We want a big six-axis robot arm in the catalogue, sold to line builders who do spot welding and heavy handling in car body shops. They buy a working arm with its hose and cable dressing from the elbow to the tool already fitted, because dressing it on site costs them days. Plan on 1,500 a year. It's a mid-priced product: cost matters, but a stopped line costs our customers more than the arm does.

It has to carry 210 kg and reach at least 2.4 m from the base's turning axis to the wrist centre. The wrist must hold 1,333 N m about its roll and bend axes and 706 N m about the tool axis. I want 80°/s or better on the three main axes, 100°/s on the wrist, and repeatability within 0.5 mm. Stations stand all round it, so no dead sector at the base. The forearm must fold back over the shoulder, and the wrist should bend 110° each way. If the control fails at full speed, the three main axes need mechanical end stops, and whatever gets damaged should be quick to replace. Keep it under 1,400 kg dressed, and let people move it by crane or forklift.

It bolts to a floor plate with M20 anchors, and tools go on an ISO 9409-1-125 face. Power is 400 V three-phase from a separate cabinet, which is somebody else's job. The dressing has to use the nominal 70 conduit (74 mm outside) that our customers already stock, with seven 10 mm lines in it, and the wrist should still roll half a turn each way with it on. Expect weld spatter, dust and splashes: IP54.

# The design

## What 210 kg means at each joint

The payload weighs 210 × 9.81 = 2,060 N. A wrist moment of 1,333 N m puts its centre 1,333 / 2,060 = 0.65 m ahead of the bend axis.

I take a 1,075 mm upper arm on a shoulder 312 mm ahead of the base axis, and a wrist centre 1,280 mm ahead of the elbow and 225 mm above it. With the arm leaning 76° forward, reach is 312 + 1,075 sin 76° + √(1,280² + 225²) = 2,655 mm.

There the payload alone loads the shoulder with 2,060 × (1.04 + 1.30 + 0.65) = 6.2 kN m. With the arm's own weight I estimate 12 kN m. The elbow sees 4.0 kN m from the payload, and about 5.3 in all.

## Where to put the weight

| Choice | Taken | Rejected |
|---|---|---|
| Elbow drive | On the elbow; its 29 kg motor costs 29 × 9.81 × 1.04 = 300 N m at the shoulder | Parallel linkage from the base: its dead points keep the elbow well short of the 259° used for folding back |
| Shoulder balance | Spring drum behind the shoulder | Counterweight: 6.3 kN m at 0.5 m needs 1,280 kg, which breaks the mass limit |
| Wrist motors | At the elbow, driving through three nested shafts | Bend and tool motors at the wrist: 22 × 9.81 × 1.2 = 260 N m more at the elbow, which has about 200 to spare |
| Hose | Outside, along the top | Through the forearm: the 110 mm bore round a 51 mm shaft leaves under 30 mm for a 74 mm hose |

## The balancer

Its rod pulls on a lug 228 mm from the shoulder axis. Three nested springs give 62 N/mm together. Fitted 256 mm short of their free length, they pull 16 kN with the arm upright. At 76° the rod has drawn out another 188 mm: 27.5 kN × 0.228 m = 6.3 kN m.

The pull passes through the shoulder axis at 6° of lean, so at 20° it gives only 1.4 kN m. The worst held load is therefore there, not at full reach: an estimated 6.1 kN m.

## Torque and speed, axis by axis

All motors run at 3,000 rpm: 38 N m for the main axes, 12 N m for the wrist. I assume 82 % efficiency. Every joint ends in a bought cycloidal reducer, whose own angular-contact bearings carry the joint; J5 has a ball bearing on its far side as well.

| Axis | Ratio | Motor gives, N m | Reducer rated | Needed | Speed |
|---|---|---|---|---|---|
| J1 | 61 × 68/22 | 5,880 | 4,900 | acceleration only | 95°/s |
| J2 | 200 | 6,230 | 6,200 | about 6,100 | 90°/s |
| J3 | 189 | 5,890 | 5,500 | about 5,300 | 95°/s |
| J4, J5 | 96 × 62/40 | 1,460 | 1,360 | 1,333, the head's weight and the hose's pull | 120°/s |
| J6 | 61 × 62/40 | 930 | 735 | 706 and the hose's pull | 190°/s |

Short peaks go to 2.4 times the rating.

## Three shafts in one forearm

The J4 and J5 shafts are tubes and the J6 shaft is a 17 mm bar inside them. At 3,000 / 1.55 = 1,935 rpm the bar could whirl. Held by one needle bearing at each end, 1,049 mm apart, its critical speed is about 1,880 rpm, right at running speed. Two bearings at each end, 80 mm apart, raise it to between 2,600 rpm (hinged at the inner pair) and 5,900 (clamped).

The forearm is a 138/110 mm aluminium tube. Payload and wrist bend its root end with about 4.0 kN m: over 154,000 mm³ that is 26 MPa, or 63 at peak. In iron the tube would weigh some 15 kg more.

Mitre gears turn the J5 drive across the wrist. The J6 drive crosses the bend axis through mitre gears and a pair of spur gears in the head. No wires enter the wrist.

## Stops for a full circle

A fixed post and dog always lose their own width from the circle. Here the turret's dog tips a lever 12.5° to either side of its well, so J1 stops at 182° both ways. An overrun bends the lever; with the connector panel off, its pin is drawn to the rear and a new lever goes in.

J2 and J3 end on screwed-on pads of soft aluminium, 25 mm thick. I estimate 3.1 kJ and 300 kN at J2, with the pad squashed by 11 mm.

## A hose that takes up its own slack

The conduit starts on an outrigger to the right of the elbow, loops into a box, and ends on a post whose ring is clamped round the tool flange. A spring in the box pulls with 65 N at rest and about 300 N after 300 mm of stroke. The clamp sits in a groove and leaves 8.5 mm of the 160 mm spigot free for tools.

## Making 1,500 a year

Patterns and core boxes pay at this volume, and hollow links with bosses would take long welds and stress relief as fabrications. Most cast faces carry 3 mm for machining, and most cored bores 5 mm on the diameter.

| Pieces | Material | Process |
|---|---|---|
| Base, turret, upper arm, elbow housing, wrist body and head, balancer drum and end plate | ductile iron | sand cast, machined |
| Forearm, wrist cap | aluminium A356 | cast, machined |
| Spur gears | 16MnCr5 | turned, hobbed, hardened |
| J4, J5 and cross shafts, pivot pins | 42CrMo4 | tube or bar, ground seats |
| Tool flange | C45 | turned, drilled |
| Balancer springs | spring steel | coiled |
| Covers, panel | S235 | laser-cut |
| Hose tray, cable hood | S355 | laser-cut, bent |
| J4 collar, two equal halves | PA6 | injection moulded |
| Stop pads | aluminium 1050 | sawn, drilled |

Motors, reducers, bearings, mitre gears, seals, connectors and conduit fittings are bought.

## Cables

Six leads rise through a lined pipe in the hollow J1 drive. Two of them end in a box on the turret. From there a trunk of eight flexing leads, loose in a 36 mm sleeve, loops round J2, climbs inside the upper arm and loops round J3. Its plugs are 57 mm across and pass through 60 mm openings, so the trunk can be changed whole. Motor power and encoder plugs differ in size and can't be swapped.

## Assembly and service

Build runs upward: base, J1 drive, turret, J2 drive, upper arm. The balancer is preloaded in a press and held by two jack screws while it is pinned in. Then come elbow, forearm with its shafts, wrist, harness and hose.

Pinions slide onto the motor shafts by hand and are clamped by an end screw, so no fitting force reaches the motors' bearings. Greasing points are reached from outside, some behind screwed covers.

## Check against the brief

| Target | Verdict |
|---|---|
| Reach 2.4 m | Met: 2,655 mm |
| 210 kg at J2 and J3 | To be tested: on estimated weights, only about 2 and 4 % are to spare, which is less than such estimates can err. The links must be weighed and both sums redone first; a joint that then needs more than 6,200 or 5,500 N m gets a larger drive |
| Wrist 1,333 / 706 N m | Missed at J4 and J5, to be tested at J6. J4 and J5 are rated 1,360, and the head's own weight, an estimated 40 N m, uses up the 27 to spare. J6 is rated 735, and 90 N of the hose's pull acting sideways on its post, 0.33 m off the axis, would use up the 29 to spare. J4 and J5 need reducers and motors for 1,333 + 40 + 300 × 0.45 = 1,508 N m, as the hose may pull up to 0.45 m from the wrist centre with its post leaning forward, and J6 a reducer for 706 + 300 × 0.33 = 805. Their extra weight comes off the margins at J2 and J3; 6 kg at the wrist would use up J2's (6 × 9.81 × 1.67 = 98 N m), and its drive must then grow too |
| 80 and 100°/s | Met: 90 and 120 at the slowest axes |
| Repeatability 0.5 mm | To be tested; the reducers' lost motion must be specified first, as one arc minute at J1 is 0.77 mm at full reach |
| Full circle; fold back | Met: J1 ±180°, J3 −79° to 180° |
| Bend 110° | Met bare (±125°). Missed with the hose: about 82° one way while J6 is between −32° and 72°, and the other way half a turn from there. The post must lean forward instead of back, to keep the end holder clear of the forearm at 110°; its angle has to be found by trial with the hose on, since the holder's mouth then faces the forearm and the hose must still be able to turn away, and it will take room beside the tool |
| Half-turn rolls with hose | To be tested; I expect about ±210°, if the conduit is made longer by as much as the forward post draws out |
| End stops | To be tested by overrun; quick repair isn't sure yet at J2 and J3, where the cast lugs may yield too |
| Under 1,400 kg | Not shown yet: I estimate 1,240 + 25 = 1,265 kg, but the 135 kg left must also cover the larger drives, fork brackets, stronger lugs and seven lines. These have to be added up, and the arm weighed |
| Crane or forklift | Crane to be tested: there are four M20 eye threads, but the folded arm's centre of gravity must lie between them. Forklift missed: both sides have threaded pads, but the fork brackets are still to be designed. The folded arm's centre of gravity has to be worked out first, and then pockets at one height that carry the whole arm and clear the trunk's box on the left and the J1 stop lever, which passes 7 mm below the right-hand pads |
| M20 floor, ISO tool face, 400 V, conduit 70 | Met by eight 24 mm anchor holes, a 125 mm bolt circle with a 160 h8 spigot, 400 V motors and 74 mm hose clamps, except for the seven 10 mm lines, which are missed: the end fittings take them, but the lines themselves are still to be chosen, once the buyer has said what each is to carry |
| IP54, weld spatter | O-rings, lip seals and gaskets fitted; to be tested, with the conduit under spatter. The battery box and its lid still need gaskets, and motors, plugs, connectors and junction boxes must be ordered to IP54 |
| Few line stops | Open: the life of reducers and bearings, and the fatigue of balancer springs and forearm, must be worked out for a duty cycle that the buyer has yet to give |
| Mid price | Not costed; prices for motors, reducers and castings at 1,500 a year are needed before release |

The weak spots are my own trades. The holding margins are thin at J2 and used up in the wrist, because larger reducers and motors add weight and cost. The end holder limits the bend because the hose stays outside, where it can be changed. After a crash the cast stop lugs must be checked for cracks, since their root corners may yield. They can't be swapped like the pads, so their roots need more iron and larger fillets, sized to stay below yield under the pads' full force. The model that follows has none of these changes yet, nor the fork brackets, the battery gaskets and the seven lines, and the lugs, the wrist's reducers and motors, the post, the brackets, the gaskets, the lines and the missing prices all hold up its release.

design.py (build123d, millimetres) builds the pieces and their assembly, and ends with product, the parts list, where each made piece names the folder of its shop programs. Its other words: bodies: what moves as one, the first standing still; joins: how the copies of a body hold; joints: a tree, each at 0 in the pose drawn; after: joints that move first; stops: copies that meet at the end of a range; loops: pins that close a linkage; couples: gears, screws, belts and cables; followers: pushed along until they touch; springs: their two ends; cables: drawn only; order: each copy with the way it comes from, and how far; show: about six seconds of the product at work; stands: false if it is held, hung or bolted down; mounted: what a wall, door or bench holds; pushed: stays until it is moved on; yearly: how many are made in a year; spec: the ratings, loads, sizes and flows of such a product; drives: what moves each axis; tools: tool points with their payload; tolerances: datums, sizes and fits that matter, by piece. Part 1 of 5:

FILE: design.py
"""Six-axis 210 kg industrial robot arm with spring balancer and elbow-to-flange dress pack.

The arm points to -y and its own left is +x. Turned profiles are (diameter, z); boxes are (x0, x1, y0, y1, z0, z1).
"""
import math
from collections import namedtuple
from functools import cache

from build123d import *


UP, DOWN, LEFT, RIGHT, FRONT, REAR = (0, 0, 1), (0, 0, -1), (1, 0, 0), (-1, 0, 0), (0, -1, 0), (0, 1, 0)
ACROSS = {UP: LEFT, DOWN: LEFT, LEFT: REAR, RIGHT: FRONT, FRONT: LEFT, REAR: RIGHT}
ORIGIN, CUT = Location(), Mode.SUBTRACT
STANDING = (Align.CENTER, Align.CENTER, Align.MIN)

# Holes run down from their places. kind: clear, countersunk, blind, ream, tap or tap through; sink is the depth of a counterbore.
Holes = namedtuple("Holes", "places d depth kind sink_d sink", defaults=("clear", 0, 0))
# A machined face or bore rises from its place. size: diameter or (width, height); cored: the opening that is cast.
# The lead-in of a sealed bore is the corner groove of an O-ring.
Seat = namedtuple("Seat", "place size height cored fit sealed", defaults=(0, False, False))
Flange = namedtuple("Flange", "at heading width angle outline")
Key = namedtuple("Key", "width height length in_shaft in_hub")
# mouth: diameter and depth of a step in the bore, at the toothed end
Gear = namedtuple("Gear", "module teeth width bore hub length key mouth", defaults=(None,))
Mitre = namedtuple("Mitre", "module teeth face bore hub nose back")
Bearing = namedtuple("Bearing", "name bore od width")
Motor = namedtuple("Motor", "square flange body cap cap_high pilot pcd screw journal shoulder shaft reach key key_at gap stack torque brake kg")
Reducer = namedtuple("Reducer", "od body hub pilot length top foot shaft pcd count screw sink out_screw ratio rated")
Plug = namedtuple("Plug", "thread pitch d long poles volts amps grams")
Connector = namedtuple("Connector", "at cut flange screws screw pins")
Screws = namedtuple("Screws", "d length places body finish standard", defaults=("blackened steel", "ISO4762"))


def facing(way, x=0, y=0, z=0):
    """A place whose z looks that way."""
    return Plane((x, y, z), x_dir=ACROSS[way], z_dir=way).location


def spots(place, points):
    return [place * Pos(*p) for p in points]


def on(place, places):
    return [place * p for p in places]


def polar(radius, angle):
    return radius * math.cos(math.radians(angle)), radius * math.sin(math.radians(angle))


def circle_of(place, pcd, count, start=None):
    """A bolt circle; it straddles the x axis unless it has a start angle."""
    start = 180 / count if start is None else start
    return spots(place, [polar(pcd / 2, start + 360 * k / count) for k in range(count)])


def lifted(places, height):
    return [p * Pos(0, 0, height) for p in places]


def turned_over(places):
    return [p * Rot(180, 0, 0) for p in places]


def four(x, y):
    return [(x, y), (-x, y), (-x, -y), (x, -y)]


def both_sides(half):
    return half + [(-x, y) for x, y in reversed(half)]


# ---------------------------------------------------------------- standards
PITCH = {3: 0.5, 4: 0.7, 5: 0.8, 6: 1, 8: 1.25, 10: 1.5, 12: 1.75, 16: 2, 20: 2.5, 24: 3}
TAP_DRILL = {3: 2.5, 4: 3.3, 5: 4.2, 6: 5, 8: 6.8, 10: 8.5, 12: 10.2, 16: 14, 20: 17.5, 24: 21}
CLEAR = {3: 3.4, 4: 4.5, 5: 5.5, 6: 6.6, 8: 9, 10: 11, 12: 13.5, 16: 17.5}  # ISO 273, medium
HEAD = {3: 5.5, 4: 7, 5: 8.5, 6: 10, 8: 13, 10: 16, 12: 18, 16: 24}  # ISO 4762
SOCKET = {3: 2.5, 4: 3, 5: 4, 6: 5, 8: 6, 10: 8, 12: 10, 16: 14}
SINK = {4: 8, 5: 10, 6: 11, 8: 14.5, 10: 17.5, 12: 20, 16: 26}
DRILL_POINT, TAP_RUN_OUT = 0.3, 2.5  # in diameters and in pitches
SMALL_KEY, WRIST_KEY, MAIN_KEY = Key(5, 5, 14, 3, 2.3), Key(8, 7, 25, 4, 3.3), Key(10, 8, 50, 5, 3.3)  # DIN 6885 A
KEY_FROM_END = 8.5
STOCK, BORE_STOCK = 3, 5  # on cast faces, and on the diameter of cored bores
TOOLING_HOLE = 6.6  # castings are screwed to their fixtures through these, and by lips in their bores
LEAD_IN, EDGE_BREAK = 0.8, 0.5
RING_GRIP, PRESS, HEAVY_PRESS, PUSH_FIT, PILOT_PLAY, RUN_PLAY = 0.01, 0.03, 0.09, 0.02, 0.04, 0.06  # on the diameter
GEAR_SEAT, SEAT_BAND = {15: 15.033, 34: 34.042}, {15: 0.005, 34: 0.008}  # ISO 286 s6 and r6: at least 0.01 tight in the gears' H7 bores
PILOT_CORD, PILOT_GROOVE = 1.5, 2.1  # squeezed 18 %, groove 80 % full
DOWEL_D, DOWEL_LONG, DOWEL_OUT, DOWEL_POSITION = 10, 24, 10, 0.03  # ISO 8734 m6
DIAMOND = [(6.6, 0), (0, 3.8), (-6.6, 0), (0, -3.8)]  # the second dowel of a pair bears on two 2 mm lands, and gives 0.05 toward the first
DOWELLED_PLAY = 0.12  # where dowels locate a face, its pilot only leads it in
LOCK_NUT = (6, 10, 5.2, 7)  # ISO 7040: thread, flats, hexagon and whole height
END_FLOAT, RUBBER_SQUEEZE = 0.2, 0.5
MARK = (3, 2)  # drilled witness marks; a pair lines up at each axis's zero
PRESSURE_ANGLE, BACKLASH = 20, 0.1
GREASE_NIPPLE_D = 6  # thread, major diameter
GREASE_NIPPLE_DEEP = 5.5  # length of the thread
GREASE_NIPPLE_AF = 7  # hexagon, across flats
GREASE_NIPPLE_BODY = 3  # height of the hexagon
GREASE_NIPPLE_ANGLE = 0  # the head's lean from the thread's axis
GREASE_NIPPLE_Z = 3  # height at which the head's axis leaves the thread's
GREASE_NIPPLE_OUT = 0  # along the head's axis to its foot
GREASE_NIPPLE_HEAD = 6.5  # diameter of the head's bead, which the coupler grips

# ---------------------------------------------------------------- axes
SHOULDER_OUT, SHOULDER_UP, UPPER_ARM, ELBOW_UP, FOREARM, HAND = 312, 670, 1075, 225, 1280, 215
FOREARM_JOINT = 224  # ahead of J3
SHOULDER = Pos(0, -SHOULDER_OUT, SHOULDER_UP)
ELBOW = SHOULDER * Pos(0, 0, UPPER_ARM)
FOREARM_ROOT = ELBOW * facing(FRONT, 0, -FOREARM_JOINT, ELBOW_UP)
WRIST = ELBOW * Pos(0, -FOREARM, ELBOW_UP)
# The controller's limits for the bare arm; J1, J2 and J3 have stops beyond them.
# With the dress pack fitted, the end holder meets the forearm from J5 -85 on. The controller then keeps J5 above -82 while J6 is
# between -32 and 72, and below 82 while J6 is half a turn from there.
RANGES = {"J1": [-180, 180], "J2": [-60, 76], "J3": [-79, 180], "J4": [-360, 360], "J5": [-125, 125], "J6": [-360, 360]}
SPEEDS = {"J1": 95, "J2": 90, "J3": 95, "J4": 120, "J5": 120, "J6": 190}
# Soft aluminium pads end the swing of J2 and J3. An overrun at full speed and load (3.1 and 1.4 kJ) squashes one by some 11 and 8 mm,
# with 300 and 200 kN, and it is renewed
STOPS = {"J2": (-62, 78), "J3": (-80, 182)}
J2_PAD, J3_PAD, PAD_THICK, PAD_SINK = (70, 60), (40, 40), 25, 19

# ---------------------------------------------------------------- motors, reducers, gears, bearings
MAIN_MOTOR = Motor(174, 14, 210, 76, 32, 114.3, 200, 12, 40, 6, 35, 79, MAIN_KEY, 48, 106, 100, 38, 60, 29)
WRIST_MOTOR = Motor(130, 12, 162, 56, 24, 110, 145, 8, 30, 16, 24, 46, WRIST_KEY, 31, 72, 72, 12, 12, 11)
MOTOR_PILOT_HIGH, MOTOR_WALL, MOTOR_CORNER = 5, 7, 12
# A pinion slides on by hand, and a screw in the shaft's end clamps it to the shoulder; the motor's bearings take none of it
END_SCREW, END_THREAD = 8, 22
MAIN_WASHER, WRIST_WASHER = Bearing("hardened", 9, 40, 5), Bearing("hardened", 9, 32, 4)
# Keyed round plugs; power and encoder differ in size, so they can't be swapped
POWER_PLUG, WRIST_PLUG = Plug(40, 1.5, 48, 70, 8, 630, 70, 260), Plug(23, 1, 28, 50, 8, 630, 30, 90)
ENCODER_PLUG, TRUNK_PLUG = Plug(17, 1, 22, 36, 8, 60, 3, 40), Plug(50, 1.5, 57, 60, 48, 630, 70, 320)
SOCKET_HIGH, TERMINAL_AT, TERMINAL_LONG = 10, 160, 35
MOTOR_SOCKETS = {MAIN_MOTOR: {POWER_PLUG: facing(DOWN, 2, 116, TERMINAL_AT), ENCODER_PLUG: facing(DOWN, -37, 102, TERMINAL_AT)},
                 WRIST_MOTOR: {WRIST_PLUG: Pos(*polar(46, 45), WRIST_MOTOR.body), ENCODER_PLUG: Pos(*polar(46, 120), WRIST_MOTOR.body)}}

J1R = Reducer(444, 370, 330, 240, 125, 24, 90, 150, 408, 16, 12, 13, 16, 61, 4900)
J2R = Reducer(325, 284, 250, 120, 163, 48, 84, 60, 305, 16, 12, 0, 16, 200, 6200)
J3R = Reducer(302, 256, 226, 120, 150, 33, 75, 60, 278, 16, 12, 13, 16, 189, 5500)
J4R = Reducer(226, 186, 168, 80, 72, 6, 58, 64, 206, 12, 8, 9, 8, 96, 1360)
J5R = Reducer(204, 170, 150, 80, 78, 56, 72, 40, 187, 12, 8, 9, 12, 96, 1360)
J6R = Reducer(172, 140, 122, 40, 54, 6, 21, 20, 156, 12, 6, 7, 8, 61, 735)
REDUCER_PILOT_HIGH, REDUCER_STAND_OUT, REDUCER_SPIGOT, REDUCER_RELIEF = 4, 6, 14, 8
RING_PINS, CRANKS, ECCENTRIC, O_RING_CORD = 40, 3, 1, 2.5
GREASE_WAY, GREASE_WAY_OUT, GREASE_WAY_TURN = 5, 11, 32  # along each reducer, so far outside its input shaft and round from its cranks
PIN_OUTLET = 3
CAST_RELIEF = 1  # behind its seat, a reducer's room is cast so much wider than the seat

J1_PINION, CENTRE_GEAR = Gear(3, 22, 28, 35, 52, 128, MAIN_KEY, (44, 14)), Gear(3, 68, 26, 110, 0, 26, None)
SHORT_PINION, LONG_PINION = Gear(2, 40, 12, 24, 40, 31, WRIST_KEY), Gear(2, 40, 12, 24, 46, 50, WRIST_KEY, (34, 19))
# The J4 wheel's mouth carries the J5 shaft's rear bearing; the J5 wheel's is a lip that seats on its shaft's end
J4_WHEEL, J5_WHEEL = Gear(2, 62, 12, 50, 66, 32, SMALL_KEY, (55 - RING_GRIP, 13)), Gear(2, 62, 12, 34, 48, 19, SMALL_KEY, (22, 3))
J6_WHEEL = Gear(2, 62, 12, 15, 32, 17, SMALL_KEY)
HEAD_GEAR = Gear(2, 50, 14, 15, 25, 19, SMALL_KEY)
WHEEL_HOLES = [Holes(circle_of(Pos(0, 0, J4_WHEEL.width), 90, 2), 10, J4_WHEEL.width)]  # for a puller's bolts
BEND_MITRE, ROLL_MITRE = Mitre(2, 34, 10, 34, 48, 32, 61), Mitre(2.5, 20, 11, 15, 32, 18, 37)  # from the cones' apex
ROOT_BEARING, WHEEL_BEARING = Bearing("6010", 50, 80, 16), Bearing("6907", 35, 55, 10)
NECK_BEARING, YOKE_BEARING, CROSS_BEARING = Bearing("6307", 35, 80, 21), Bearing("6812", 60, 78, 10), Bearing("6303", 17, 47, 14)
NEEDLE, THRUST_WASHER, THRUST_BEARING = Bearing("HK1712", 17, 23, 12), Bearing("AS1730", 17, 30, 1), Bearing("AXK1730 between two AS1730", 17, 30, 4)
MITRE_SHIM, ROOT_WASHER, TOOTHED_WASHER = Bearing("DIN 988", 15, 21, 1), Bearing("ISO7089", 10.5, 20, 2), Bearing("DIN 6798 A", 6.4, 11, 0.7)
FLOAT_SHIM = Bearing("DIN 988", 17, 24, 1)  # a pack between the J6 wheel and its thrust washer, chosen to set the J6 shaft's end float
ROOT_CLIP, ROOT_GROOVE_WIDE = Bearing("DIN 472", 71, 83.5, 2.5), 2.65  # as it sits in its groove
CAP_THICK = 7  # rubber-covered caps in the reducers' centre bores
PIPE_SEAL, INPUT_SEAL, J4_SEAL = Bearing("type A", 90, 110, 12), Bearing("type A", 60, 80, 8), Bearing("type A", 50, 72, 8)  # DIN 3760
YOKE_SEAL, ROD_WIPER = Bearing("type AS", 60, 80, 8), Bearing("metal-cased", 50, 58, 5)
INPUT_SEAL_FLOOR, INPUT_FROM_MOTOR = 17, 7  # below the motor's face
INPUT_CORED, INPUT_LIP = INPUT_SEAL.od - BORE_STOCK, 63


def clear_holes(places, size, depth, sink=0):
    return Holes(places, CLEAR[size], depth, "clear", SINK[size] if sink else 0, sink)


def case_circle(r, place, depth):
    return circle_of(place * Pos(0, 0, -depth), r.pcd, r.count)


def post_size(r):
    """Radius, half length and width of the posts that join a reducer's two carrier plates."""
    return round(0.33 * r.hub), round(0.072 * r.hub), round(0.125 * r.hub)


def grease_ways(r, z=0):
    return circle_of(Pos(0, 0, z), r.shaft + 2 * GREASE_WAY_OUT, CRANKS, GREASE_WAY_TURN)


def pin_ports(profile, level):
    """A grease way down from the middle of a pin's head, and out to its journal at that level"""
    journal, head = profile[1][0], profile[-1][1]
    return [Holes([Pos(0, 0, head)], GREASE_NIPPLE_D, head - level + PIN_OUTLET / 2, "port"), Holes([facing(LEFT, journal / 2, 0, level)], PIN_OUTLET, journal / 2 - 1)]


def marks(*places):
    return Holes(list(places), *MARK, "blind")


def pad_seat(x, radius, angle, way):
    """About an axis along x: where a stop pad lies whose face is radial at that angle, and looks up or down the angles."""
    return Rot(angle, 0, 0) * facing(way, x, radius) * Pos(0, 0, -PAD_THICK)


def pad_holes(size):
    return [clear_holes([Pos(side * (size[0] / 2 - 10), 0, PAD_THICK) for side in (1, -1)], 6, PAD_THICK, PAD_SINK)]


def pad_threads(size, seats):
    return Holes([p for seat in seats for p in on(seat, lifted(pad_holes(size)[0].places, -PAD_THICK))], 6, 12, "tap")


def output_circle(r, place):
    if r is J1R:  # spaced to clear the pinion, the turret's walls and the rear J2 stop
        return spots(place, [polar(142.5, a) for a in (-129, -112, *range(-47, 68, 19), 112, 129)])
    if r is J6R:  # inside the tool flange's recess, between the cranks
        return spots(place, [polar(31, 120 * k + a) for k in range(CRANKS) for a in (29, 60, 91)])
    if r is J5R:  # screws pass through the posts
        radius, half, _ = post_size(r)
        return [place * Rot(0, 0, 60 + 120 * k) * Pos(radius, side * half) for k in range(CRANKS) for side in (1, -1)]
    if r is J4R:  # a straight driver passes the wrist's barrel
        return spots(place, [polar(75, side * a) for a in (9, 27, 62, 79, 96, 137, 154, 171) for side in (1, -1)])
    return circle_of(place, {J2R: 190, J3R: 176}[r], 12)


def dowel_places(r, place):
    """The two small output faces need dowels beside their screws' friction to carry the peak torque."""
    return spots(place, [polar({J5R: 53, J6R: 48}[r], a) for a in (120, 240)])


def pilot_size(r):
    return r.pilot - (DOWELLED_PLAY if r in (J5R, J6R) else PILOT_PLAY)


def motor_seats(m, place, cored, sealed=False):
    pad = m.square + 4
    return [Seat(place, (pad, pad), STOCK, cored), bore_seat(place, m.pilot, MOTOR_PILOT_HIGH + 1, cored, sealed)]


def bore_seat(mouth, d, depth, cored=None, sealed=False):
    return Seat(mouth * Pos(0, 0, -depth), d, depth, d - BORE_STOCK if cored is None else cored, True, sealed)


# ---------------------------------------------------------------- base
FOOT_WIDE, FOOT_LONG, FOOT_HIGH, FOOT_CORNER = 570, 710, 35, 32
FOOT_PAD, FOOT_RELIEF, FOOT_WAIST = (110, 170), 8, both_sides([(218, -1), (204, 12)])
BASE_TOP, DECK_LOW, DECK_TOP = 210, 138, 162
BASE_CONE = [(0, FOOT_HIGH), (568, FOOT_HIGH), (444, 162), (444, BASE_TOP + STOCK), (0, BASE_TOP + STOCK)]
BASE_ROOM = [(0, -STOCK), (510, -STOCK), (510, FOOT_HIGH), (410, DECK_LOW), (0, DECK_LOW)]
BASE_RIB, BASE_RIB_THICK, BASE_RIB_ANGLES = [(110, 140), (110, 120), (258, 20), (258, 40), (208, 140)], 18, (0, 225, 270, 315)
SIDE_BLOCK, SIDE_BLOCK_ROOM = (-285, -150, -97, 124, FOOT_RELIEF, 160), (-263, -150, -75, 102, 0, DECK_LOW)
TUNNEL, TUNNEL_WIDE = [(110, 30), (110, 170), (256, 170), (279, 205), (306, 205), (306, 30)], 368
TUNNEL_ROOM, CABLE_WAY = (-160, 160, 120, 270, 42, 150), (20, 160, 250, 330, 42, 150)
BOX_REAR, BOX_LOW, BOX_TOP, BOX_WIDE, BOX_WALL = 402, 20, 205, 544, 22
PANEL_PAD, PANEL_FOAM = (11, 2), 3  # the panel seats on pads, which leave its foam gasket squeezed by a third
BOX_PLAN = both_sides([(184, 305), (BOX_WIDE / 2, 356), (BOX_WIDE / 2, BOX_REAR - PANEL_PAD[1])])
BOX_ROOM = both_sides([(160, 298), (170, 320), (250, 368), (250, 410)])
FRONT_PAD, FRONT_PAD_WIDE = [(-250, 30), (-250, 66), (-296, 66), (-296, 49), (-326, 46), (-338, 30)], 136
ANCHORS = four(256, 229) + [(193, -311), (-193, -311), (226, 268), (-226, 268)]
FRONT_EYES, EYE_SEAT = spots(Pos(0, 0, FOOT_HIGH), [(217, -268), (-217, -268)]), 42  # with the rear pair, four DIN 580 M20 eyes stand round the centre of gravity
LOCATORS = spots(facing(DOWN), [(250, 320), (-250, 320)])  # blind, in the front soles
BASE_MARK, TURRET_MARK = (-238, -215, -46, 8, 150, 208), (-240, -226, -46, 8, 222, 320)  # J1 zero marks
# J1 stop: the turret's dog tips a lever over to either wall of its well, and meets it there at 182 degrees both ways. An overrun at full speed and
# load (4.3 kJ) bends the lever some 30 degrees over the well's rim, with 90 kN at most; then its pin is drawn and a new lever goes in
STOP_TURN = Rot(0, 0, 10)
STOP_PIVOT, STOP_LEAN = STOP_TURN * facing(FRONT, 0, 297, 70), 12.5
STOP_BAR, STOP_ENDS, STOP_PIN, STOP_RIM = (50, 30), (-22, 257), (16, 70), BOX_TOP - STOP_PIVOT.position.Z
STOP_BLOCK, STOP_SLOT = both_sides([(54, -40), (54, 40), (62, 82), (84, 100), (84, STOP_RIM)]), 31.5
STOP_POCKET = both_sides([(34, -64), *[(STOP_BAR[0] / 2 / math.cos(math.radians(STOP_LEAN)) + z * math.tan(math.radians(STOP_LEAN)), z) for z in (40, STOP_RIM + 5)]])  # drains to the floor
STOP_LEVER_HOLES = [Holes([Pos(0, 0, STOP_BAR[1] / 2)], STOP_PIN[0] + 0.5, STOP_BAR[1])]
J1_FACE = Pos(0, 0, BASE_TOP + J1R.foot)
PIPE_BORE, PIPE_LONG, PIPE_COLLAR = 80, 230, 94
PIPE = [(PIPE_BORE, 0), (PIPE_SEAL.bore + HEAVY_PRESS, 0), (PIPE_SEAL.bore + HEAVY_PRESS, DECK_TOP - DECK_LOW), (PIPE_COLLAR, DECK_TOP - DECK_LOW),
        (PIPE_COLLAR, 176), (PIPE_SEAL.bore, 176), (PIPE_SEAL.bore, PIPE_LONG - 5), (86, PIPE_LONG), (PIPE_BORE, PIPE_LONG)]
PIPE_LINER = Bearing("wear hose", 74, PIPE_BORE + 2 * RUBBER_SQUEEZE, PIPE_LONG + 20)  # it stands beyond both lips of the pipe

PANEL = facing(REAR, 0, BOX_REAR, (BOX_LOW + BOX_TOP) / 2)  # the panel and all on it
PANEL_THICK, PANEL_CORNER = 4, 4
PANEL_SCREWS = four(261, 81) + four(90, 81)
POWER_CONNECTOR = Connector((-115, 0), (72, 86), (82, 124), four(32.5, 55), 5, (5, 6))  # size 32B bulkhead housing
SIGNAL_CONNECTOR = Connector((-35, 0), (36, 86), (45, 115), four(16, 51.5), 4, (4, 10))  # size 16B
BATTERY_AT, BATTERY_CUT, BATTERY_FLANGE, BATTERY_DEEP = (70, -10), 80, 104, 62
BATTERY_SCREWS, BATTERY_LID_SCREWS, CELL_AT = four(46, 46), [(46, 0), (-46, 0)], four(18.5, 18.5)
CELL_D, CELL_LONG, FITTING_FLANGE = 34.2, 61.5, 6  # IEC R20
BOARD_AT, BOARD_SIZE, BOARD_THICK, BOARD_SCREWS, BOARD_HOLE = (175, 0), (64, 48), 1.6, four(27, 17), 3.2
BOARD_PLUGS, STANDOFF_D, STANDOFF_HIGH, EARTH_AT = (-22, 22), 4.2, 10, (-180, -30)
SIDE_PLATE = facing(RIGHT, -BOX_WIDE / 2, 379, 100)
SIDE_PLATE_SIZE, SIDE_PLATE_SCREWS = (34, 120), [(0, 36), (0, -36)]
BASE_EARTH, EARTH_BOSS = facing(REAR, 200, 360, 125), (24, 34)  # masked from the paint, as is the panel round its stud
LUG_THICK, LUG_BARREL, LUG_LONG, EARTH_LEAD = 1, 7, 20, 5  # DIN 46234
FITTING_SCREWS = spots(Pos(*SIGNAL_CONNECTOR.at, PANEL_THICK), SIGNAL_CONNECTOR.screws) + spots(Pos(*BATTERY_AT, PANEL_THICK), BATTERY_SCREWS)
POWER_SCREWS = spots(Pos(*POWER_CONNECTOR.at, PANEL_THICK), POWER_CONNECTOR.screws)
PANEL_HOLES = [Holes(FITTING_SCREWS, 4, PANEL_THICK, "tap through"), clear_holes([Pos(*EARTH_AT, PANEL_THICK)], 6, PANEL_THICK),
               Holes(spots(Pos(*BOARD_AT, PANEL_THICK), BOARD_SCREWS), STANDOFF_D, PANEL_THICK), Holes(POWER_SCREWS, POWER_CONNECTOR.screw, PANEL_THICK, "tap through")]
BATTERY_HOLES = [Holes(spots(Pos(0, 0, FITTING_FLANGE), BATTERY_LID_SCREWS), 4, FITTING_FLANGE, "tap through")]
LIFTING_EYES, EYE_BOSS = spots(Pos(0, 0, BOX_TOP + 4), [(-127, 378), (127, 378)]), (EYE_SEAT, 48)
POWER_LEAD, SIGNAL_LEAD = 12, 8
BASE_LEADS = [(POWER_LEAD, 132, 100), (SIGNAL_LEAD, 48, 134), (POWER_LEAD, 98, 106), (SIGNAL_LEAD, 34, 112), (20, 110, 80), (12, 42, 78)]  # diameter, x, z
GRIP_Y, GRIP_THICK, GRIP_OVERSIZE = 290, 20, 1.5  # the rubber wall that grips them and shuts the box off from the floor
GRIP_HOLES = [Holes([Pos(x, z, GRIP_THICK)], d - RUBBER_SQUEEZE, GRIP_THICK) for d, x, z in BASE_LEADS]
J1_OUTLET = facing(LEFT, J1R.od / 2, 0, 172)

BASE_SEATS = [
    *[Seat(p, (FOOT_PAD[0] + 12, FOOT_PAD[1] + 12), STOCK) for p in spots(facing(DOWN), four((FOOT_WIDE - FOOT_PAD[0]) / 2, (FOOT_LONG - FOOT_PAD[1]) / 2))],
    Seat(Pos(0, 0, BASE_TOP), J1R.od + 4, STOCK, J1R.body - BORE_STOCK), bore_seat(Pos(0, 0, BASE_TOP), J1R.body, REDUCER_SPIGOT + 2),
    Seat(Pos(0, 0, DECK_TOP), 124, STOCK, PIPE_SEAL.bore - BORE_STOCK), bore_seat(Pos(0, 0, DECK_TOP), PIPE_SEAL.bore, DECK_TOP - DECK_LOW + 1)]
BASE_HOLES = [
    Holes(spots(Pos(0, 0, FOOT_HIGH), ANCHORS), 24, FOOT_HIGH + STOCK, "clear", 38, 2),  # M20 anchors
    Holes(FRONT_EYES, 20, FOOT_HIGH, "tap through", EYE_SEAT, 2),
    Holes(case_circle(J1R, J1_FACE, J1R.foot), J1R.screw, 30, "tap"),
    Holes(spots(PANEL, PANEL_SCREWS), 6, 12, "tap"),
    Holes(spots(SIDE_PLATE, SIDE_PLATE_SCREWS), 6, 12, "tap"),
    Holes(LIFTING_EYES, 20, 31, "tap"), Holes(LOCATORS, 20, 16, "ream"),
    Holes(spots(Pos(0, 0, BOX_TOP), [(-240, 374), (-240, 392), (-102, 345)]), 10, 12, "tap"),
    Holes([J1_OUTLET], 6, 40, "port"), Holes([BASE_EARTH], 6, 13, "tap"), marks(facing(RIGHT, BASE_MARK[0], -19, 200)),
    Holes([STOP_PIVOT * facing(DOWN, z=-STOP_PIN[1] / 2)], STOP_PIN[0] + RING_GRIP - PRESS, STOP_PIN[1] + 1, "ream")]

# ---------------------------------------------------------------- balancer: z runs forward from its pivots
PIVOT_X, PIVOT_Y, PIVOT_Z, CRANK_BACK = 172, 300, 630, 225
BALANCER = facing(FRONT, PIVOT_X, PIVOT_Y, PIVOT_Z)
EYE_AT = PIVOT_Y + SHOULDER_OUT - CRANK_BACK
DRUM_D, DRUM_BORE, DRUM_REAR, DRUM_FRONT, DRUM_HATCH = 300, 268, -185, 280, 110
DRUM = [(DRUM_HATCH, DRUM_REAR - STOCK), (160, DRUM_REAR - STOCK), (160, DRUM_REAR + 2), (226, DRUM_REAR + 2), (DRUM_D - 4, -142), (DRUM_D - 4, -126),
        (DRUM_D - 8, -124), (DRUM_D, -120), (DRUM_D, DRUM_FRONT + STOCK), (DRUM_BORE, DRUM_FRONT + STOCK), (DRUM_BORE, -132), (214, -167), (DRUM_HATCH, -167)]
DRUM_OCTAGON, DRUM_FLANGE, END_PLATE, END_SPIGOT = 310, 28, 24, 4
DRUM_BOSS, DRUM_BOSS_D = Rot(0, 0, 50) * facing(LEFT, 160, 0, 196), 36
TRUNNION_HALF, TRUNNION_BOSS = 154, 90
TRUNNIONS = [facing(RIGHT, -TRUNNION_HALF), facing(LEFT, TRUNNION_HALF)]
TRUNNION_BUSH, EYE_BUSH = Bearing("ISO 3547", 50, 55, 15), Bearing("ISO 3547", 40, 44, 30)  # greased through their pins; 19 and 23 MPa at full lean
TRUNNION_SEAL, EYE_SEAL, PIVOT_SEAL_SEAT = Bearing("type G", 55, 63, 5), Bearing("type G", 40, 47, 4), 4  # lips outward, so that old grease can pass
TRUNNION_FLOORS = lifted(TRUNNIONS, -PIVOT_SEAL_SEAT)
ROD_D, ROD_THREAD, ROD_REAR, ROD_FRONT = 50, 24, -114, 326
ROD_ENDS, ROD_THREADS = (ROD_REAR - 64, ROD_FRONT + 36), (42, 31)  # two full threads stand beyond the lock nut
ROD = [(0, ROD_ENDS[0]), (ROD_THREAD, ROD_ENDS[0]), (ROD_THREAD, ROD_REAR), (ROD_D, ROD_REAR), (ROD_D, ROD_FRONT),
       (ROD_THREAD, ROD_FRONT), (ROD_THREAD, ROD_ENDS[1]), (0, ROD_ENDS[1])]
SPRING_SEAT, DISC_BACK, NUT_FLATS, NUT_HIGH = -128, -146, 36, 24
DISC = [(24.5, DISC_BACK), (234, DISC_BACK), (261, SPRING_SEAT - 4), (261, SPRING_SEAT), (135, SPRING_SEAT), (135, ROD_REAR), (24.5, ROD_REAR)]
SPRING_FITTED, SPRING_FREE = DRUM_FRONT - END_SPIGOT - SPRING_SEAT, 660
# Outside, wire and working coils. Together 62 N/mm: 16 kN with the arm upright, 28 kN and 6.3 kN m at full lean.
OUTER_SPRING, MIDDLE_SPRING, INNER_SPRING = (260, 22, 6), (210, 18, 7.5), (168, 15, 10)
SLEEVE_D, SLEEVE_FLANGE, SLEEVE_COLLAR = 66, 98, 16
SLEEVE = [(ROD_D + RUN_PLAY, -90), (SLEEVE_D - PILOT_PLAY, -90), (SLEEVE_D - PILOT_PLAY, 0), (SLEEVE_FLANGE, 0), (SLEEVE_FLANGE, SLEEVE_COLLAR), (ROD_WIPER.od, SLEEVE_COLLAR),
          (ROD_WIPER.od, SLEEVE_COLLAR - ROD_WIPER.width), (ROD_D + RUN_PLAY, SLEEVE_COLLAR - ROD_WIPER.width)]
SLEEVE_INLET, SLEEVE_GROOVE = facing(LEFT, SLEEVE_FLANGE / 2, 0, 7), (53, 3, 7)  # the groove spreads the grease round the rod
EYE_D, EYE_THICK, EYE_ROOM = 70, 40, 82
END_SCREWS, SLEEVE_SCREWS = circle_of(ORIGIN, 306, 8), circle_of(ORIGIN, 83, 4)
HATCH = facing(DOWN, z=DRUM_REAR)
HATCH_D, HATCH_SCREWS, COVER_THICK = 156, circle_of(ORIGIN, 136, 4), 3
DRUM_SEATS = [Seat(Pos(0, 0, DRUM_FRONT), 340, STOCK, DRUM_BORE), bore_seat(Pos(0, 0, DRUM_FRONT), DRUM_BORE + BORE_STOCK, END_SPIGOT + 2),
              Seat(HATCH, 164, STOCK, DRUM_HATCH), *[Seat(p, TRUNNION_BOSS + 4, STOCK, 50) for p in TRUNNIONS],
              *[bore_seat(p, TRUNNION_SEAL.od, PIVOT_SEAL_SEAT, TRUNNION_BUSH.od - BORE_STOCK) for p in TRUNNIONS], *[bore_seat(p, TRUNNION_BUSH.od, 22) for p in TRUNNION_FLOORS]]
DRUM_HOLES = [Holes(lifted(END_SCREWS, DRUM_FRONT), 12, 19, "tap"), Holes([HATCH * p for p in HATCH_SCREWS], 6, 11, "tap"),
              Holes(circle_of(HATCH, 136, 2, 0), 12, 18, "tap through")]  # for jack screws, which hold the disc while the pins go in or out
END_PLATE_SEATS = [Seat(facing(DOWN, z=-END_SPIGOT), 284, STOCK, SLEEVE_D - BORE_STOCK), Seat(facing(DOWN), 340, END_SPIGOT, DRUM_BORE + BORE_STOCK - 0.1, "spigot"),
                   Seat(Pos(0, 0, END_PLATE), 340, STOCK, SLEEVE_D - BORE_STOCK), bore_seat(Pos(0, 0, END_PLATE), SLEEVE_D, END_PLATE + END_SPIGOT + 1)]
END_PLATE_HOLES = [clear_holes(lifted(END_SCREWS, END_PLATE), 12, END_PLATE + STOCK, 10), Holes(lifted(SLEEVE_SCREWS, END_PLATE), 6, 12, "tap")]
SLEEVE_HOLES = [clear_holes(lifted(SLEEVE_SCREWS, SLEEVE_COLLAR), 6, SLEEVE_COLLAR), Holes([SLEEVE_INLET], 6, 26, "port")]
EYE_SHANK = EYE_AT - ROD_FRONT
EYE_FACES = [Pos(0, 0, EYE_THICK), facing(DOWN)]
EYE_FLOORS = lifted(EYE_FACES, -PIVOT_SEAL_SEAT)
EYE_SEATS = [*[bore_seat(p, EYE_SEAL.od, PIVOT_SEAL_SEAT, 0) for p in EYE_FACES], bore_seat(EYE_FLOORS[0], EYE_BUSH.od, EYE_THICK - 2 * PIVOT_SEAL_SEAT + 1, 0)]
LOCK_PIN, LOCK_PIN_AT = Bearing("ISO 8752", 3.6, 6, EYE_THICK), 35  # across eye and rod, shut in by the clevis
EYE_HOLES = [Holes([facing(LEFT, EYE_SHANK, 0, EYE_THICK / 2)], ROD_THREAD, EYE_SHANK - 17, "tap through", 25, 6),
             Holes([Pos(LOCK_PIN_AT, 0, EYE_THICK)], LOCK_PIN.od, EYE_THICK)]
ROD_HOLES = [Holes([facing(LEFT, ROD_THREAD / 2, 0, EYE_AT - LOCK_PIN_AT)], LOCK_PIN.od, ROD_THREAD)]  # drilled with the eye screwed on

# ---------------------------------------------------------------- turret
TABLE_LOW, TABLE_TOP, GEAR_ROOF, GEAR_LIFT = 312, 356, 340, 8
TURRET_SOLE = BASE_TOP + J1R.foot - STOCK
TABLE = [(98, GEAR_ROOF), (J1R.pilot - BORE_STOCK, GEAR_ROOF), (J1R.pilot - BORE_STOCK, TURRET_SOLE), (340, TURRET_SOLE), (346, 302), (376, 302), (384, 326), (408, 326), (416, 282),
         (444, 282), (444, TABLE_LOW), (514, TABLE_LOW), (514, TABLE_TOP), (140, TABLE_TOP), (132, 362), (98, 362)]
J1_CENTRES = J1_PINION.module * (J1_PINION.teeth + CENTRE_GEAR.teeth) / 2
J1_MOTOR = Pos(-J1_CENTRES, 0, 442)
PEDESTAL_D, PEDESTAL_PLATE, PINION_ROOM = 144, 16, 84
J2_MOTOR = SHOULDER * facing(RIGHT, -52) * Rot(0, 0, 90)
J2_FACE = facing(LEFT, 84 + J2R.foot)
SHOULDER_RING = [(INPUT_CORED, -55), (260, -55), (260, -24), (330, -24), (330, 87), (J2R.body - BORE_STOCK, 87), (J2R.body - BORE_STOCK, 70), (J2R.body + CAST_RELIEF, 69),
                 (J2R.body + CAST_RELIEF, 0), (226, 0), (206, -22), (INPUT_LIP, -22), (INPUT_LIP, -29), (INPUT_CORED, -29)]
SHOULDER_NOTCH, SHOULDER_NOTCH_X = [(-35, 92), (110, 92), (110, 135), (-35, 135)], (-56, -34)
EAR_THICK, EAR_D, PIVOT_SEAT = 28, 98, TRUNNION_SEAL.bore
EAR_GAP = 5  # the walls' inner faces stay as cast, and the drum's cast flange and its seals swing between them
RIGHT_WALL_X, LEFT_WALL_X = PIVOT_X - TRUNNION_HALF - EAR_GAP - EAR_THICK, PIVOT_X + TRUNNION_HALF + EAR_GAP
RIGHT_WALL = [(-200, 350), (-200, 755), (-160, 802), (312, 677), (345, 610), (235, 350)]
WALL_ARCH = [(-90, TABLE_TOP), (-90, 480), (-50, 530), (90, 530), (130, 480), (130, TABLE_TOP)]  # the harness's way
LEFT_WALL = [(-140, 335), (-140, 398), (60, 430), (264, 663), (345, 610), (260, 335)]
DECK_EDGE = 372
LEFT_PANEL = [(-140, 335), (-140, 398), (-126, 446), (-84, 508), (130, 508), (222, 600), (316, 530), (256, 335)]  # thickens the wall out to the deck's edge
DECK, DECK_THICK = [(120, -200), (297, -200), (DECK_EDGE, -140), (DECK_EDGE, 260), (120, 215), (230, 0)], 21
TABLE_LIP, TABLE_LIP_D = Pos(92, -128, TABLE_LOW), 240
# A cross wall under the drum and a rib ahead of it tie the left wall to the table and the right wall; (x, z)
CROSS_WALL, CROSS_WALL_Y = [(0, 340), (0, 470), (70, 425), (200, 415), (275, 450), (335, 545), (340, 545), (340, 340)], (190, 226)
LEFT_RIB, LEFT_RIB_Y = [(225, 340), (225, 358), (290, 385), (335, 455), (340, 455), (340, 340)], (110, 134)
STAND, STAND_X, STAND_WIDE = [(-162, 350), (-162, 620), (-400, 535), (-316, 465), (-272, 425), (-264, TABLE_LOW), (-226, TABLE_LOW), (-226, 350)], -24, 106
STAND_ROOM = [(-150, TABLE_TOP), (-150, 560), (-190, 550), (-280, 490), (-245, 435), (-240, TABLE_TOP)]
GUSSET, GUSSET_LOW, GUSSET_TIP = [(-154, -38), (-190, -134), (-105, -268), (-18, -284), (-18, -169), (-77, -162)], 330, (-30, -232, 560)
UNDERCUT = [(512, TABLE_LOW), (640, TABLE_LOW), (640, 420), (512, 333)]  # where the gusset overhangs the table's rim
GUSSET_ROOM, GUSSET_ROOM_TIP = [(-108, -160), (-108, -200), (10, -220), (10, -192), (-80, -192)], (-36, -214, 470)
GUSSET_WINDOW = (-20, 12, -218, -194, TABLE_TOP, 400)
BRACE, BRACE_X = [(-236, 350), (-345, 552), (-240, 580), (-215, 350)], (-46, -20)
# Brackets for a fork-lift's tines go on both sides
FORK_FACES = [*[facing(RIGHT, -258, y, 351.5) for y in (137.5, -137.5)], *[facing(LEFT, DECK_EDGE, y, 351.5) for y in (137.5, -90)]]
FORK_PAD, FORK_PAD_DEPTHS = (95, 37), (93, 93, 44, 44)
WALL_PADS = [(RIGHT_WALL_X, RIGHT_WALL_X + EAR_THICK, 90, 192, 690, 741), (RIGHT_WALL_X - 8, 0, -62, 20, 708, 745)]
ARM_LUG_FACES = (111, 130)
J2_PAD_SEATS = [pad_seat(47, 200, face + stop, way) for face, stop, way in zip(ARM_LUG_FACES, STOPS["J2"], (UP, DOWN))]
J2_PAD_BACKS = [[(-45, 0), (30, 0), (30, -24), (-10, -84), (-70, -105)], [(-30, 0), (45, 0), (120, -110), (84, -150), (-30, -18)]]  # (y, z) of the pads' seats
J2_REAR_STOP, J2_REAR_STOP_X = [polar(160, 49), polar(228, 49), polar(232, 45), polar(190, 30), polar(160, 25)], (RIGHT_WALL_X, 11)
J2_MARK, J2_MARK_X, J2_MARK_AT = [(-62, 150), (-66, 162), (-128, 146), (-138, 108), (-120, 105)], (4, 22), 126
DOG_LOW, DOG_TOP, DOG_HALF, DOG_BEVEL, DOG_SPAN = 300, 490, 18, 16, (242, 312)  # its foot is bevelled to lie flat on the stop lever
J1_DOG = both_sides([(DOG_HALF - DOG_BEVEL * math.tan(math.radians(STOP_LEAN)), DOG_LOW), (DOG_HALF, DOG_LOW + DOG_BEVEL), (DOG_HALF, DOG_TOP)])
DOG_WEB, DOG_ARCH, DOG_ARCH_D = (-88, 0, -296, -250, 360, DOG_TOP), facing(REAR, -42, -DOG_SPAN[1], 372) * Rot(0, 0, 90), 50  # an arch ties it to the gusset
PIVOT_FACES = [facing(RIGHT, RIGHT_WALL_X - 1, PIVOT_Y, PIVOT_Z), facing(LEFT, LEFT_WALL_X + EAR_THICK + 1, PIVOT_Y, PIVOT_Z)]
PIVOT_BUSH_AT, DRUM_FLOAT = -(1 + EAR_THICK + EAR_GAP + PIVOT_SEAL_SEAT), 0.5  # from a pin's head to its bush, and from there back to its shoulder
PIVOT_TIP, PIVOT_SHOULDER = PIVOT_BUSH_AT - TRUNNION_BUSH.width, PIVOT_BUSH_AT + DRUM_FLOAT
PIVOT_PIN = [(0, PIVOT_TIP), (TRUNNION_BUSH.bore - RUN_PLAY, PIVOT_TIP), (TRUNNION_BUSH.bore - RUN_PLAY, PIVOT_SHOULDER), (PIVOT_SEAT - PUSH_FIT, PIVOT_SHOULDER),
             (PIVOT_SEAT - PUSH_FIT, 0), (76, 0), (76, 4), (90, 4), (90, 13), (0, 13)]  # a step under the head takes a puller's claws
PIVOT_PIN_PORTS = pin_ports(PIVOT_PIN, PIVOT_BUSH_AT - 7)
PIVOT_SCREW, PIVOT_SCREW_AT = (8, 25), -15  # a set screw from the ear's rear bears in a groove of each pin
PIVOT_GROOVE = (EAR_D - 2 * PIVOT_SCREW[1], PIVOT_SCREW_AT - 4.2, PIVOT_SCREW_AT + 4.2)
PIVOT_SCREWS = [facing(REAR, p.position.X, PIVOT_Y + EAR_D / 2, PIVOT_Z) for p in lifted(PIVOT_FACES, PIVOT_SCREW_AT)]
JUNCTION_SIZE, JUNCTION_FOOT, JUNCTION_SCREWS = (64, 70, 60), (92, 40, 4), [(39, 0), (-39, 0)]
SADDLE_FOOT, SADDLE_UP, SADDLE_D, SADDLE_SCREWS = (76, 24, 4), 32, 48, [(31, 0), (-31, 0)]
# The trunk runs straight from each junction's plug to a saddle, and only bends beyond it
SIDE_SOCKET, TRUNK_SADDLE = facing(FRONT, 0, -JUNCTION_SIZE[1] / 2, SADDLE_UP), Pos(0, -123)
TURRET_JUNCTION, JUNCTION_WAY = facing(LEFT, DECK_EDGE, 2, 396) * Rot(0, 0, 233), 50  # its leads come through the wall behind it
JUNCTION_HOLES = spots(ORIGIN, JUNCTION_SCREWS) + spots(TRUNK_SADDLE, SADDLE_SCREWS)
# A clamp on the motor's pad holds the J1 and J2 leads over the pipe; they twist below it, and lie still from there to their plugs
LEAD_CLAMP, LEAD_CLAMP_SIZE, LEAD_CLAMP_SCREWS = J1_MOTOR * facing(LEFT, MAIN_MOTOR.square / 2, 0, -PEDESTAL_PLATE / 2), (84, 16, 34), [(35, 0), (-35, 0)]
CLAMPED_LEADS = [facing(REAR, x, 0, 22) for x in (8, 22, -8, -22)]
J1_INLET = Pos(70, 60, TABLE_TOP)
J2_OUTLET = SHOULDER * Rot(-11, 0, 0) * facing(REAR, 40, 165)  # the grease goes in at the far end of the reducer
FIXTURE_FOOT = Seat(facing(RIGHT, TURRET_MARK[0], -19, 232), (60, 26), 18 + STOCK)  # cast on, level with the fork pads, and milled off last
WALL_TOOLING = [facing(LEFT, RIGHT_WALL_X + EAR_THICK, y, z) for y, z in ((-120, 520), (0, 555), (120, 565), (185, 610))]
TURRET_SEATS = [
    Seat(J1_FACE * facing(DOWN), 350, STOCK, J1R.pilot - BORE_STOCK), bore_seat(J1_FACE * facing(DOWN), J1R.pilot, REDUCER_PILOT_HIGH + 1, sealed=True),
    bore_seat(facing(DOWN, z=GEAR_ROOF), PIPE_SEAL.od, PIPE_SEAL.width, 98), *motor_seats(MAIN_MOTOR, J1_MOTOR, PINION_ROOM, True),
    Seat(SHOULDER * J2_FACE * Pos(0, 0, -J2R.foot), 334, STOCK, J2R.body - BORE_STOCK), bore_seat(SHOULDER * J2_FACE * Pos(0, 0, -J2R.foot), J2R.body, REDUCER_SPIGOT + 2),
    Seat(J2_MOTOR, 264, STOCK, INPUT_CORED), motor_seats(MAIN_MOTOR, J2_MOTOR, INPUT_CORED)[1],
    bore_seat(J2_MOTOR * Pos(0, 0, -MOTOR_PILOT_HIGH - 1), INPUT_SEAL.od, INPUT_SEAL_FLOOR - MOTOR_PILOT_HIGH - 1),
    *[Seat(p, EAR_D + 4, STOCK, PIVOT_SEAT - BORE_STOCK) for p in PIVOT_FACES], *[bore_seat(p, PIVOT_SEAT, EAR_THICK + 2) for p in PIVOT_FACES],
    *[Seat(p, (FORK_PAD[0] + 10, FORK_PAD[1] + 10), STOCK) for p in FORK_FACES], FIXTURE_FOOT]

TURRET_HOLES = [
    clear_holes(output_circle(J1R, Pos(0, 0, TABLE_TOP)), J1R.out_screw, TABLE_TOP - TURRET_SOLE, 17),
    Holes(circle_of(J1_MOTOR, MAIN_MOTOR.pcd, 4), MAIN_MOTOR.screw, PEDESTAL_PLATE, "tap through"),
    Holes(circle_of(J2_MOTOR, MAIN_MOTOR.pcd, 4), MAIN_MOTOR.screw, 20, "tap"),
    Holes(case_circle(J2R, SHOULDER * J2_FACE, J2R.foot), J2R.screw, 22, "tap"),
    Holes([p * Pos(x, 0) for p in FORK_FACES for x in (-28, 0, 28)], 12, 24, "tap"),
    Holes(spots(Pos(RIGHT_WALL_X + EAR_THICK / 2, 0, 741), [(0, 115), (0, 170)]), 10, 18, "tap"),
    Holes(on(TURRET_JUNCTION, JUNCTION_HOLES) + spots(LEAD_CLAMP, LEAD_CLAMP_SCREWS), 6, 13, "tap"), pad_threads(J2_PAD, on(SHOULDER, J2_PAD_SEATS)),
    Holes([J1_INLET], 6, 17, "port"), Holes([J2_OUTLET], 6, 27, "port"), Holes(PIVOT_SCREWS, *PIVOT_SCREW, "tap through"),
    marks(facing(RIGHT, TURRET_MARK[0], -19, 252), SHOULDER * facing(RIGHT, J2_MARK_X[0], *polar(178, J2_MARK_AT))),
    Holes(WALL_TOOLING, TOOLING_HOLE, EAR_THICK)]

# ---------------------------------------------------------------- upper arm, about J2
ARM_WALL, ARM_RIGHT, ARM_HUB_LEFT, ARM_HEAD_RIGHT, ARM_HEAD_LEFT = 18, 98, 240, 186, 305
ARM_HUB_D, ARM_HEAD_D, ARM_RECESSES, ARM_WEB, ARM_LIP = 382, 290, (338, 266), 28, 100
ARM_HUB = [(0, ARM_RIGHT), (ARM_HUB_D, ARM_RIGHT), (ARM_HUB_D, 228), (362, ARM_HUB_LEFT), (0, ARM_HUB_LEFT)]
HUB_ROOMS = [[(0, 0), (346, 0), (346, 12), (326, 20), (0, 20)], [(0, 0), (254, 0), (254, 42), (0, 42)]]  # from the webs
ARM_FRONT_VIEW = [(ARM_RIGHT, 0), (ARM_RIGHT, 255), (106, 390), (175, 730), (188, 805), (188, UPPER_ARM), (ARM_HEAD_LEFT, UPPER_ARM),
                  (ARM_HEAD_LEFT + 3, 935), (321, 800), (325, 230), (ARM_HUB_LEFT, 38), (ARM_HUB_LEFT, 0)]
ARM_SIDE_VIEW = [(-190, 0), (-197, 22), (-197, UPPER_ARM), (130, UPPER_ARM), (98, 950), (88, 790), (70, 710), (60, 385), (68, 245), (92, 175), (150, 112), (150, 0)]
ARM_PEAK, ARM_KNEE = (197, -197, 337), (188, -177, 802)
ARM_FACETS = [((ARM_RIGHT, -197, 43), ARM_PEAK, ARM_KNEE), (ARM_PEAK, (282, -197, 144), ARM_KNEE),
              (ARM_KNEE, (321, -164, 796), (305, -143, 996)), (ARM_KNEE, (276, -144, 1012), (188, -134, 1020))]
HUB_COVERS = [facing(LEFT, ARM_HUB_LEFT - COVER_THICK), facing(LEFT, ARM_HEAD_LEFT - COVER_THICK, 0, UPPER_ARM)]
HUB_OPENING, HUB_COVER_D, HUB_COVER_SCREWS = 226, 264, circle_of(ORIGIN, 246, 6)
J3_FACE = facing(LEFT, 136 + J3R.foot)
ARM_WEBS = [J2_FACE, Pos(0, 0, UPPER_ARM) * J3_FACE]
ARM_LUG, ARM_LUG_X = [polar(r, ARM_LUG_FACES[k]) for r, k in ((188, 0), (252, 0), (246, 1), (188, 1))], (25, ARM_RIGHT + 5)
ARM_LUG_ROOT, ARM_LUG_BLEND = [polar(r, ARM_LUG_FACES[k] + (-4, 4)[k]) for r, k in ((180, 0), (258, 0), (250, 1), (180, 1))], 13  # blended into the arm
J3_STOP_FACES, J3_STOP_FROM = (-87, -69), 156  # radial, so that they lie flat on the elbow's pads
J3_STOP = [polar(J3_STOP_FROM, J3_STOP_FACES[0]), *[polar(r, J3_STOP_FACES[1]) for r in (J3_STOP_FROM, 205)], (78, -260), polar(260, J3_STOP_FACES[0])]
J3_STOP_X, J3_STOP_ROUND = (146, 195), 40
LUG_BACKS = [(ARM_RIGHT, 140, -190, -40, 120, 270), (ARM_HEAD_RIGHT, 226, -25, 100, 800, 940)]  # the wall is thicker behind both lugs
CRANK_PIN = facing(LEFT, PIVOT_X, CRANK_BACK, PIVOT_Z - SHOULDER_UP)
CLEVIS_GAP, CLEVIS_THICK, CLEVIS_D, CLEVIS = 44, 26, 84, [(0, 42), (-70, 110), (-90, -70), (0, -42)]
CLEVIS_FACE = CRANK_PIN * Pos(0, 0, CLEVIS_GAP / 2 + CLEVIS_THICK - 2)
EYE_PIN = [(0, -92), (EYE_BUSH.bore - PILOT_PLAY, -92), (EYE_BUSH.bore - PILOT_PLAY, 0), (68, 0), (68, 7), (0, 7)]
EYE_PIN_SCREWS = circle_of(ORIGIN, 55, 2)
EYE_PIN_HOLES = [clear_holes(lifted(EYE_PIN_SCREWS, 7), 6, 7), *pin_ports(EYE_PIN, -46)]
# The trunk's ways into the hollow arm: the sleeve points at J2, so that the loop below it hardly changes its length
HARNESS_D, HARNESS_IN, HARNESS_OUT = 36, Pos(297, -100, 165) * Rot(14, -20, 0), facing(LEFT, 285, -40, 500)
SLEEVE_SPAN, HARNESS_WAY = (0, 90), TRUNK_PLUG.d + 3
SLEEVE_BOSS, HARNESS_WAY_SPAN = [(0, 30), (80, 30), (84, SLEEVE_SPAN[1]), (0, SLEEVE_SPAN[1])], (-50, 100)
SADDLE = facing(LEFT, 324, -40, 643)
ARM_SEATS = [
    *[Seat(p * facing(DOWN), r.hub + 6, STOCK, J2R.pilot - BORE_STOCK) for p, r in zip(ARM_WEBS, (J2R, J3R))],
    *[bore_seat(p * facing(DOWN), J2R.pilot, REDUCER_PILOT_HIGH + 2) for p in ARM_WEBS],
    *[Seat(p * Pos(0, 0, ARM_WEB), HUB_OPENING - 4, STOCK, J2R.pilot - BORE_STOCK) for p in ARM_WEBS],
    *[Seat(p, HUB_COVER_D + 4, COVER_THICK, HUB_OPENING) for p in HUB_COVERS],
    Seat(CLEVIS_FACE, 70, 2, EYE_BUSH.bore - BORE_STOCK), bore_seat(CLEVIS_FACE, EYE_BUSH.bore, CLEVIS_GAP + 2 * CLEVIS_THICK - 1)]
ARM_HOLES = [*[clear_holes(output_circle(r, p * Pos(0, 0, ARM_WEB)), r.out_screw, ARM_WEB) for r, p in zip((J2R, J3R), ARM_WEBS)],
             Holes([c * p for c in HUB_COVERS for p in HUB_COVER_SCREWS], 6, 11, "tap"), Holes([CLEVIS_FACE * p for p in EYE_PIN_SCREWS], 6, 11, "tap"),
             Holes(spots(SADDLE, SADDLE_SCREWS), 6, 11, "tap"),
             marks(facing(RIGHT, ARM_LUG_X[0], *polar(204, J2_MARK_AT)), facing(REAR, ARM_HEAD_RIGHT + 6, ARM_HEAD_D / 2, UPPER_ARM))]

# ---------------------------------------------------------------- elbow housing, about J3
J3_MOTOR = facing(RIGHT, 20) * Rot(0, 0, 90)
ELBOW_RING = [(INPUT_CORED, 17), (250, 17), (304, 44), (304, 139), (J3R.body - BORE_STOCK, 139), (J3R.body - BORE_STOCK, 122), (J3R.body + CAST_RELIEF, 121),
              (J3R.body + CAST_RELIEF, 56), (232, 50), (INPUT_LIP, 50), (INPUT_LIP, 43), (INPUT_CORED, 43)]
GEAR_CASE = facing(FRONT, 0, -138, ELBOW_UP)  # the wrist motors' face; z runs forward
CASE_LONG, MOTOR_PLATE, CASE_REAR_WALL, CASE_PILOT = 86, 20, 10.5, 150
ROOT_SCREWS = both_sides([polar(114, a) for a in (-62, -45, -15, 15, 45, 75)])  # a straight driver passes beside the keel
WRIST_CENTRES = SHORT_PINION.module * (SHORT_PINION.teeth + J4_WHEEL.teeth) / 2
WRIST_MOTOR_AT = [polar(WRIST_CENTRES, a) for a in (42.5, 137.5, 222.5)]  # J4, J5, J6
WRIST_MOTORS = turned_over(spots(GEAR_CASE, WRIST_MOTOR_AT))
CASE_BODY = [(0, 1), (200, 1), (200, 20), (216, 20), (216, 52), (252, 60), (252, CASE_LONG + STOCK), (0, CASE_LONG + STOCK)]
CASE_LOBE, LOBE_ROOM = [(0, 10), (124, 10), (124, 44), (110, 48), (110, 78), (0, 78)], (92, 69)
# Each wheel and pinion lies against a shoulder. The lengths that place them, and the forearm's warming, use 1.5 of the gap between two planes.
PLANE_GAP, LENGTH_BAND = 7, 0.3
WHEEL_PLANES = {axis: WRIST_MOTOR.shoulder + k * (SHORT_PINION.width + PLANE_GAP) for k, axis in enumerate(("J6", "J5", "J4"))}
CHIN, CHIN_X = [(-102, 50), (-98, -57), (-128, -92), (-197, -10), (-227, 8), (-227, 132), (-145, 132), (-140, 84)], (-58, 134)
CHIN_ROOM, CHIN_ROOM_X = [(-90, 36), (-90, -44), (-126, -64), (-206, 22), (-206, 96), (-160, 96), (-150, 66)], (-42, 14)
CHIN_POCKET, CHIN_POCKET_X = [(-156, -28), (-208, 22), (-208, 106), (-150, 106), (-145, 60), (-156, 20)], (36, 96)
CHIN_WINDOW, CHIN_WINDOW_D = facing(LEFT, CHIN_ROOM_X[1], -182, 66), 40  # joins the two rooms' cores
ELBOW_RIB, ELBOW_RIBS_X = [(-40, 140), (-142, 190), (-200, 190), (-200, 110), (-125, 60)], [(44, 62), (114, 134)]
CHIN_BOSSES = [(-116, 20), (-155, -23), (-112, -62)]
CHIN_FEET = [(-36, -134), (36, -128)]
CASE_BOSSES, CASE_BAR = [(-180, 282), (-180, 142)], (-126, -90, -192, -168, 170, 252)
PAD_BRIDGE = (-148, -116, -170, -141, 188, 262)  # between the two right-hand motors' pads
# One rib round the ring carries a stop pad on each end.
J3_PAD_SEATS = [pad_seat(162, 178, face + stop, way) for face, stop, way in zip(J3_STOP_FACES, STOPS["J3"], (UP, DOWN))]
STOP_RIB = [(290, 104), (382, 104), (382, 182), (2 * J3_STOP_FROM, 182), (2 * J3_STOP_FROM, 134), (290, 134)]
STOP_RIB_END = (-36, J3_PAD[0] / 2, -J3_PAD[1] / 2, J3_PAD[1] / 2, -14, 0)
CHIN_RIB, CHIN_RIB_X = [(-197, -10), (-193, -44), (-150, -96), (-100, -122), (-90, -90), (-140, -10)], (104, 134)
LEAD_SADDLE, LEAD_PAD = Pos(90, 0, 154), (80, 30, 10)  # holds the motors' leads inboard of the upper arm's swing
STRUT_D, STRUT = 38, [(-54, -174, 6), (-54, -FOREARM_JOINT, 36), (0, -412, 166)]
TOP_PAD, HOOD_PAD = (-56, 56, -214, -144, 300, 362 + STOCK), (100, 135 + STOCK, -208, -160, 140, 192)
BRACKET = Pos(0, -179, 362)
BRACKET_SCREWS = both_sides([(22, -24), (10, 24)])
HOOD_FACE = facing(LEFT, 135, -184, 166)
HOOD_SCREWS = [(-13, 0), (13, 0)]
J3_OUTLET = Rot(-22.5, 0, 0) * facing(REAR, 80, 152)  # the grease goes in at the far end of the reducer
CASE_INLET, CASE_OUTLET = facing(LEFT, 108, -178, 229), facing(RIGHT, CASE_BAR[0], -180, ELBOW_UP)
